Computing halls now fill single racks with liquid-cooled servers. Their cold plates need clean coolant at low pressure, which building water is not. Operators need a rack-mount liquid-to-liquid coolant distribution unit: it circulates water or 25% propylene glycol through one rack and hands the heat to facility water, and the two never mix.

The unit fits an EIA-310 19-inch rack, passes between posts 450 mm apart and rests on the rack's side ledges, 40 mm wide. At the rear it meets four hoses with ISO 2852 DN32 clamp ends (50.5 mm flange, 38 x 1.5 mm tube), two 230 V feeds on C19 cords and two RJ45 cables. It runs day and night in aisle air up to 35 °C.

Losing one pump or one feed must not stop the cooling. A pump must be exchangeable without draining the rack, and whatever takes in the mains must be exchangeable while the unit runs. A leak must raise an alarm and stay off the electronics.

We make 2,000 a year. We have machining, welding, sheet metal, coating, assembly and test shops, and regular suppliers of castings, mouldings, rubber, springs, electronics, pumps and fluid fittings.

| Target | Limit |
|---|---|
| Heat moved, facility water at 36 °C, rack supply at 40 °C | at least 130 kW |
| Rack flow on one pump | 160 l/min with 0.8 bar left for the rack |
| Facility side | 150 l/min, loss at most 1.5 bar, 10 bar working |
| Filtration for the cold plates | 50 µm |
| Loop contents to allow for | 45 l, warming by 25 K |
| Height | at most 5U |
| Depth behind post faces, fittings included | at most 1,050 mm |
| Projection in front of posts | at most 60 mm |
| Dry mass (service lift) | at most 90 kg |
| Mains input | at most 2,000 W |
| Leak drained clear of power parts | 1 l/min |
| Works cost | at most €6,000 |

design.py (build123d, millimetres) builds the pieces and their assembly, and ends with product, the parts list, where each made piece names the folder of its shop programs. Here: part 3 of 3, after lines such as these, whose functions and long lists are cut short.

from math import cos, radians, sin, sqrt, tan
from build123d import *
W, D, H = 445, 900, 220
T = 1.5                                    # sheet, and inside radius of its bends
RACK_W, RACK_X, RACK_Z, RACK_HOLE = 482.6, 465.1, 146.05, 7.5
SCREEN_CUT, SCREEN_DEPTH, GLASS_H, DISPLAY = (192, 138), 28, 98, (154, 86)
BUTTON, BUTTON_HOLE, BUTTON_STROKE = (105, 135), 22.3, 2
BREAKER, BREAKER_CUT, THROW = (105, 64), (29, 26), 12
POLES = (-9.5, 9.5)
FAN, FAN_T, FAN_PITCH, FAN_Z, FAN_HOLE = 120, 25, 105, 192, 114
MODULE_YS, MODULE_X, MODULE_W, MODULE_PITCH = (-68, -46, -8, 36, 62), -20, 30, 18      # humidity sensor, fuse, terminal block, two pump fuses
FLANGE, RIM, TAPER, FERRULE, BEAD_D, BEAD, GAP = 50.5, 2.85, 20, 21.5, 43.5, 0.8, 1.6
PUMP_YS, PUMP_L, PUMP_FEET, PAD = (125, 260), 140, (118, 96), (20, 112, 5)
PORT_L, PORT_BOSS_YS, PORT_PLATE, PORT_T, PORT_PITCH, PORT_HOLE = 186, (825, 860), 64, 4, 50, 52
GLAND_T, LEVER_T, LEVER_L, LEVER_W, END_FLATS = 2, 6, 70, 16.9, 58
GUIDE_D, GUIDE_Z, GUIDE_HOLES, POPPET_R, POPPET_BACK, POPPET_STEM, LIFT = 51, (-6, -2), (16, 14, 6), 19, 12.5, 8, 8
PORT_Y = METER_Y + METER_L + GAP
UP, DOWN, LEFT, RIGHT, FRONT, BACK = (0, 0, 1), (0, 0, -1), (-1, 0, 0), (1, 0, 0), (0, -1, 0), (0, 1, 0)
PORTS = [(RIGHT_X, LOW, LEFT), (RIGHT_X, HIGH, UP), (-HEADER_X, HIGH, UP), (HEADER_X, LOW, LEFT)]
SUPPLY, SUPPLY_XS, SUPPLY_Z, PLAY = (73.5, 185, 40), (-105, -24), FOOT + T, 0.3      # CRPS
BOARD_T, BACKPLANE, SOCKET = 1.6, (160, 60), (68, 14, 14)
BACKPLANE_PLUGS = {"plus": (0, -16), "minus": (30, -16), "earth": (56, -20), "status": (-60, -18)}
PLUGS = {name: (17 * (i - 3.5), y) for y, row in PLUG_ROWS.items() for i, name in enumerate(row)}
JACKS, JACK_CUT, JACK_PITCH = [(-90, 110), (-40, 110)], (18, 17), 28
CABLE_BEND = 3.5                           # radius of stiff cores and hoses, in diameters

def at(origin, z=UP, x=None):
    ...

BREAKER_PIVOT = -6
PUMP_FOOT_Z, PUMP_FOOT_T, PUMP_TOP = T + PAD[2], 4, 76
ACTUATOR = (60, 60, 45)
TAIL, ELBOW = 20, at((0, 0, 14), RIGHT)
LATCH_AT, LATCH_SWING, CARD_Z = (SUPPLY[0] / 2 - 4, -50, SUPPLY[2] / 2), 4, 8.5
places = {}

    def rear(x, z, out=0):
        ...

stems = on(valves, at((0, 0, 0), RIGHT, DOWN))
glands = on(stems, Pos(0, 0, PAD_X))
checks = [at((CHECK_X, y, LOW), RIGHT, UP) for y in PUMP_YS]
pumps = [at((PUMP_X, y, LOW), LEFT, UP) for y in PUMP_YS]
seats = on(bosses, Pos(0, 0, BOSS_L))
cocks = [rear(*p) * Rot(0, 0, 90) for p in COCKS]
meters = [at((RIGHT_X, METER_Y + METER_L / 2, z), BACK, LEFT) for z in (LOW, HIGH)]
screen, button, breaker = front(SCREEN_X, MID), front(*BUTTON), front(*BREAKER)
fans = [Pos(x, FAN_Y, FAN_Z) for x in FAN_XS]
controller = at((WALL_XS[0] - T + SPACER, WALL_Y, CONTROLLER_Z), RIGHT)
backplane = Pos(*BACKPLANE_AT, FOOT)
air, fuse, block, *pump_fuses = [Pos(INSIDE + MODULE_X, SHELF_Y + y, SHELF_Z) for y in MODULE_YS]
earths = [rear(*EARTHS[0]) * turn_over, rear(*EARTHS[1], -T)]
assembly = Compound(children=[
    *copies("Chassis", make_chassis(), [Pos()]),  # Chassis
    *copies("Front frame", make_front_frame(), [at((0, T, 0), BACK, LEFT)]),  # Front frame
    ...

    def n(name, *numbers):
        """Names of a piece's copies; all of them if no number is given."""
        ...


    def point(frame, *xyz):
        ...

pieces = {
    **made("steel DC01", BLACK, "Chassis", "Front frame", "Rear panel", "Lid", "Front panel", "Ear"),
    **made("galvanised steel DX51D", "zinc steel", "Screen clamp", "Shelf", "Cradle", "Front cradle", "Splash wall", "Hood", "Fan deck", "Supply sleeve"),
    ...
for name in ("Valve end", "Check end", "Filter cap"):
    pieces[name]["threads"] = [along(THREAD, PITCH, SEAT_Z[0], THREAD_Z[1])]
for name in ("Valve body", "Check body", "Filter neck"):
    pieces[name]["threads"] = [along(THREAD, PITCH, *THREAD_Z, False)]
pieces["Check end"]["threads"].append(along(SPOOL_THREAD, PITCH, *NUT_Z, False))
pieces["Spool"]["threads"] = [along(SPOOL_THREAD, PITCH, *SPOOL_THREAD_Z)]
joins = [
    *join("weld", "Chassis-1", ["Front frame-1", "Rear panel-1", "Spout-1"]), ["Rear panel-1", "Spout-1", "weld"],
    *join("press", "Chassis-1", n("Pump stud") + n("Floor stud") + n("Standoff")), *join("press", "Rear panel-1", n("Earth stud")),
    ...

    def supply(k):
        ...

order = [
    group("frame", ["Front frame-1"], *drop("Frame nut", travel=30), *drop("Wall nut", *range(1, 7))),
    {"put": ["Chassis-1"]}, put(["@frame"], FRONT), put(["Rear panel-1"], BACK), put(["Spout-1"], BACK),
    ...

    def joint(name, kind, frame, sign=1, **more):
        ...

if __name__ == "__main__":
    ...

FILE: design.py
    bodies = {"frame": ["Chassis-1"], "breaker": ["Breaker handle-1"], "button": ["Button cap-1"], "control valve": ["Control ball-1", "Stem-3", "Stem ring-3", "Actuator shaft-1"]}
    joints = [joint("breaker", "hinge", breaker * at((0, 0, BREAKER_PIVOT), LEFT), range=[0, 2 * THROW], holds_by=["Breaker-1", "Breaker handle-1"]),
              joint("button", "slide", button, -1, range=[0, BUTTON_STROKE]),
              joint("control valve", "hinge", stems[2], range=[0, 90], holds_by=["Actuator-1", "Actuator shaft-1"])]
    stops, springs = [], []

    for k in (1, 2):
        bodies |= {f"stop valve {k}": [f"{name}-{k}" for name in ("Ball", "Stem", "Stem ring", "Lever", "Lever washer", "Lever screw")],
                   f"check {k}": n("Poppet", k) + n("Poppet washer", k), f"pump {k}": n("Impeller", k), f"fan {k}": n("Fan rotor", k), f"supply {k}": supply(k),
                   f"latch {k}": n("Supply latch", k)}
        joints += [joint(f"stop valve {k}", "hinge", stems[k - 1], -1, range=[0, 90], holds_by=[f"Seat-{k}", f"Ball-{k}"]),
                   joint(f"check {k}", "slide", checks[k - 1], -1, range=[0, LIFT]),
                   joint(f"pump {k}", "hinge", pumps[k - 1]), joint(f"fan {k}", "hinge", fans[k - 1]),
                   joint(f"supply {k}", "slide", rear(SUPPLY_XS[k - 1], SUPPLY_Z), range=[0, 200], comes_out=True, after={f"latch {k}": LATCH_SWING}),
                   joint(f"latch {k}", "hinge", places["Supply latch"][k - 1], range=[0, LATCH_SWING], on=f"supply {k}")]
        stops += [{"joint": f"stop valve {k}", "at": 0, "between": [f"Lever-{k}", f"Stop screw-{2 * k}"]},
                  {"joint": f"stop valve {k}", "at": 90, "between": [f"Lever-{k}", f"Stop screw-{2 * k - 1}"]},
                  {"joint": f"check {k}", "at": 0, "between": [f"Poppet washer-{k}", f"Check end-{k}"]},
                  {"joint": f"check {k}", "at": LIFT, "between": [f"Poppet-{k}", f"Guide-{k}"]},
                  {"joint": f"supply {k}", "at": 0, "between": [f"Power supply-{k}", f"Supply socket-{k}"]}]
        springs += [{"copy": f"Spring-{k}", "from": ["frame", point(checks[k - 1], 0, 0, GUIDE_Z[1])], "to": [f"check {k}", point(checks[k - 1], 0, 0, POPPET_BACK)]}]

    # ---- Wiring: single cores for 48 V (16 mm2 to the terminal block, 10 mm2 to the pumps), sheathed cables for the rest
    cables = []

    def cable(d, colour, *points):
        ways = [(Vector(points[min(i + 1, len(points) - 1)]) - Vector(points[max(i - 1, 0)])).normalized() for i in range(len(points))]
        cables.append({"d": d, "finish": colour + " rubber", "through": [["frame", list(p), [round(v, 2) for v in way]] for p, way in zip(points, ways)]})

    def laid(d, colour, *corners):
        """A stiff core or hose: straight runs between round bends."""
        ways = [(Vector(b) - Vector(a)).normalized() for a, b in zip(corners, corners[1:])]
        through = [(corners[0], ways[0])]
        for corner, before, after in zip(map(Vector, corners[1:]), ways, ways[1:]):
            reach = CABLE_BEND * d * tan(radians(before.get_angle(after)) / 2)
            arc = TangentArc(corner - before * reach, corner + after * reach, tangent=before)
            through += [(arc @ t, arc % t) for t in (0, 0.5, 1)]
        through += [(corners[-1], ways[-1])]
        cables.append({"d": d, "finish": colour + " rubber", "through": [["frame", [round(v, 2) for v in p], [round(v, 2) for v in way]] for p, way in through]})

    def end(frame, x, y, z, out=16):
        """A terminal on a face, and a point in front of it."""
        return [point(frame, x, y, z), point(frame, x, y, z + out)]

    def lead(name, *route):
        cable(4, "grey", *end(controller, *PLUGS[name], BOARD_T + 5, 26), *route)

    def trunk(lane, y):
        """Out of the electrics' bay, and forward over the exchanger."""
        x = 5 * lane - 76
        return [(x, 690, 165), (x, 645, 178), (x, 610, 203), (x, y, 203)]

    def past_pumps(lane, y):
        """On over the check valves, which leaves the pumps' way up free."""
        x = 5 * lane - 146
        return [*trunk(lane, 560), (x, 400, 203), (x, y, 203)]

    def under_skirt(name):
        """A cable of the backplane leaves under the hood's skirt, where drips fall off it."""
        start = point(backplane, *BACKPLANE_PLUGS[name], BOARD_T + 5)
        return [start, (start[0], start[1] - 8, 44), (start[0], 638, 36), (max(start[0], -76), 620, 60)]

    # The breaker's cables leave its studs sideways, and pass right of the pumps and clear of the levers' sweep; each pump has its own fuse.
    for k, (colour, name, x) in enumerate(zip(("red", "black"), ("plus", "minus"), POLES)):
        feed, aisle = point(backplane, *BACKPLANE_PLUGS[name], BOARD_T + 7), 88 + 10 * k
        line, load, inlet = point(breaker, x, 17, -T - 50), point(breaker, x, -17, -T - 50), point(block, 16 * k - 8, 10, 30)
        laid(8, colour, feed, (feed[0], 604, 26), (-10 + 10 * k, 604, 195), (aisle, 400, 195), (aisle, line[1], 195), (line[0] - 42, line[1], 123), line)
        laid(8, colour, load, (inlet[0], load[1], 125), (inlet[0], load[1], 209), (*inlet[:2], 209), inlet)
    for k, (pump, guard) in enumerate(zip(pumps, pump_fuses)):
        outlet, inlet, z = point(block, -7 * k, 5 + 15 * k, 30), point(guard, 3 - 6 * k, 5, 36), 172 + 9 * k
        laid(6, "red", outlet, (*outlet[:2], 208), (*inlet[:2], 208), inlet)
        for j, (colour, start) in enumerate((("red", point(guard, -MODULE_W / 2, 0, 20)), ("black", point(block, -MODULE_W / 2, 12 + 8 * k, 20)))):
            x, y, top = point(pump, PUMP_TOP, 5 - 10 * j, -20)
            laid(6, colour, start, (122 + 14 * j, start[1], z), (88 + 7 * j, y, z), (x, y, z), (x, y, top))
    x, y = PLUGS["power"]
    cable(3, "red", *end(block, 0, -18, 30), *end(fuse, 0, 5, 24)[::-1])
    laid(3, "red", *end(controller, x - 2, y, BOARD_T + 5, 26), *trunk(8, 348), (160, 348, 209), (176, 236, 196), *end(fuse, 0, -5, 24)[::-1])
    laid(3, "black", *end(controller, x + 2, y, BOARD_T + 5, 26), *trunk(11, 356), (168, 356, 209), (180, 266, 196), *end(block, 0, -8, 30)[::-1])
    lead("air", *trunk(10, 350), (152, 330, 211), (172, 225, 196), *end(air, 0, 0, 16, 24)[::-1])
    lead("level", *trunk(12, 400), (120, 350, 195), *end(seats[10], 0, 0, 22)[::-1])
    lead("P5", *trunk(0, 330), *end(seats[8], 0, 0, 24, 30)[::-1])
    lead("screen", *past_pumps(5, 90), (-100, 60, 115), *end(screen, -20, 20, -SCREEN_DEPTH, -20)[::-1])
    lead("button", *trunk(9, 600), (112, 400, 203), (112, 80, 203), *end(button, 0, 0, -30, -18)[::-1])
    lead("valve", (-70, 700, 130), *end(glands[2], 0, 0, GLAND_T + ACTUATOR[2])[::-1])
    lead("status", (-76, 700, 105), *under_skirt("status")[::-1])
    lead("leak", (-20, 690, 100), (10, 630, 90), *end(places["Leak sensor"][0], 18, 0, 12, 25)[::-1])
    lead("link", *end(rear(*JACKS[0]), 0, 0, -30, -14)[::-1])
    for k in (0, 1):
        lead(f"pump {k + 1}", *past_pumps(2 + k, PUMP_YS[k] + 60), point(pumps[k], PUMP_TOP + 25, 0, 24), point(pumps[k], PUMP_TOP, 0, 20))
        lead(f"flow {k + 1}", (-5, 690, PORTS[k][1] + 15), point(meters[k], 62, 0, 0), point(meters[k], 44, 0, 0))
        lead(f"fan {k + 1}", (-40 + 20 * k, 825, 175), point(fans[k], 40 - 80 * k, 92, 12), point(fans[k], 40 - 80 * k, FAN / 2, 12))
    for i, seat in enumerate(seats[:8]):
        y = PORT_BOSS_YS[i % 2]
        over = [(-20, y + 15, 190), (20, y + 15, 204)]
        route = [[*over, (50, y + 15, 195), (45, y + 15, 120), (28, y + 6, 88)], [*over, (70, y + 10, 211)],
                 [(-110, y + 10, 200), (-160, y + 5, 211)], [*over, (118, y + 16, 196), (124, y + 10, 110)]][i // 2]
        lead("TP"[i % 2] + str(i // 2 + 1), *route, point(seat, 0, 0, 22 + 2 * (i % 2)))
    laid(5, "blue", *end(rear(*JACKS[1]), 0, 0, -30, -25), *past_pumps(7, 54), (-85, 54, 130), *end(screen, 10, 20, -SCREEN_DEPTH, -26)[::-1])
    cable(4, "green", *under_skirt("earth"), (-12, 636, 92), (-5, 740, 92), *end(earths[0], 0, 0, 12, 20)[::-1])
    rope = [(50, 640), (150, 670), (207, 620), (207, 470), (207, 320), (180, 90), (110, 55), (-130, 55), (-190, 120), (-213, 310), (-213, 470), (-213, 615), (-170, 632), (-10, 635)]
    cable(5, "orange", point(places["Leak sensor"][0], 23, 12, 5), *[(x, y, 4.5) for x, y in rope], point(places["Leak sensor"][0], 12, 12, 5))

    def tail(boss, out=8):
        return end(seats[boss - 1] * ELBOW, 0, 0, TAIL, out)

    laid(12, "black", *tail(10, 43), (141, 180, 14), (209, 300, 14), (209, 640, 14), *end(cocks[0], 0, 0, -28, -30)[::-1])
    cable(12, "black", *tail(15), (-213, 320, 14), (-213, 640, 14), *end(cocks[1], 0, 0, -28, -30)[::-1])
    cable(12, "black", *tail(16), (-165, 320, 132), (-110, 340, 130), (100, 340, 130), *tail(17)[::-1])

    mouths = [[x, PORT_Y + PORT_L + FERRULE + 15, z] for x, z, _ in PORTS]
    product = {
        "name": "Rack-mount liquid-to-liquid coolant distribution unit, 150 kW", "yearly": 2000,
        "pieces": pieces, "bodies": bodies, "joins": joins, "joints": joints, "stops": stops, "springs": springs, "order": order, "cables": cables,
        "spec": {"size": [RACK_W, None, H], "grams": 82000, "volts": 230, "watts": 1800,
                 "mates": [["Ear-1", "rack 19 5U"], ["Power supply-1", "CRPS"], ["Supply sleeve-1", "CRPS bay"], ["Mains inlet-1", "C20"],
                           ["Fan-1", "fan 120"], ["Fan deck-1", "fan 120 seat"], ["Network jack-1", "RJ45 jack"], ["Boss-1", "G1/4"]],
                 "swap": {"pull": FRONT, "grip": "Handle-1", "tools": True},
                 "air": {"in": FRONT, "watts": 200, "rise": 15},
                 # the relief valve's 2 bar and a pump's 4 bar at no flow make the loop's 6
                 "loop": {"of": "PG25", "lpm": 180, "bar": 6, "inlet": 40, "outside_bar": 1},
                 "flows": [{"of": "PG25", "bar": 6, "lpm": 180, "in": mouths[3], "out": mouths[1], "bore": 6,
                            "open": {"check 1": LIFT, "stop valve 1": 0}, "shut": {"check 1": LIFT, "stop valve 1": 90}},
                           {"of": "water", "bar": 10, "lpm": 150, "in": mouths[0], "out": mouths[2], "bore": 12,
                            "open": {"control valve": 0}, "shut": {"control valve": 90}}],
                 # the actuator sits on the stem, and turns it against the seats and 10 bar
                 "work": [{"drive": "control valve", "by": "motor", "out": "control valve", "travel": 90, "newtons": 5000, "rated": 10000}],
                 "loads": [*[{"on": handle, "newtons": 250, "way": FRONT} for handle in n("Handle")],
                           {"in": "Port tube-1", "bar": 10}, {"in": "Valve body-3", "bar": 10}, {"in": "Filter housing-1", "bar": 6}, {"in": "Tank-1", "bar": 10}]},
        "show": [{"move": {"breaker": 2 * THROW}, "seconds": 0.5}, {"move": {"breaker": 0}, "seconds": 0.5}, {"light": True, "seconds": 0.5},
                 {"move": {"button": BUTTON_STROKE}, "seconds": 0.4}, {"move": {"button": 0, "check 1": LIFT, "pump 1": 360}, "seconds": 0.5},
                 {"move": {"pump 1": 2160, "fan 1": 1800, "fan 2": 1800, "control valve": 60}, "seconds": 2, "steady": True},
                 {"move": {"pump 2": 1800, "check 1": 0, "check 2": LIFT, "fan 1": 3600, "fan 2": 3600, "control valve": 0}, "seconds": 2, "steady": True}],
    }
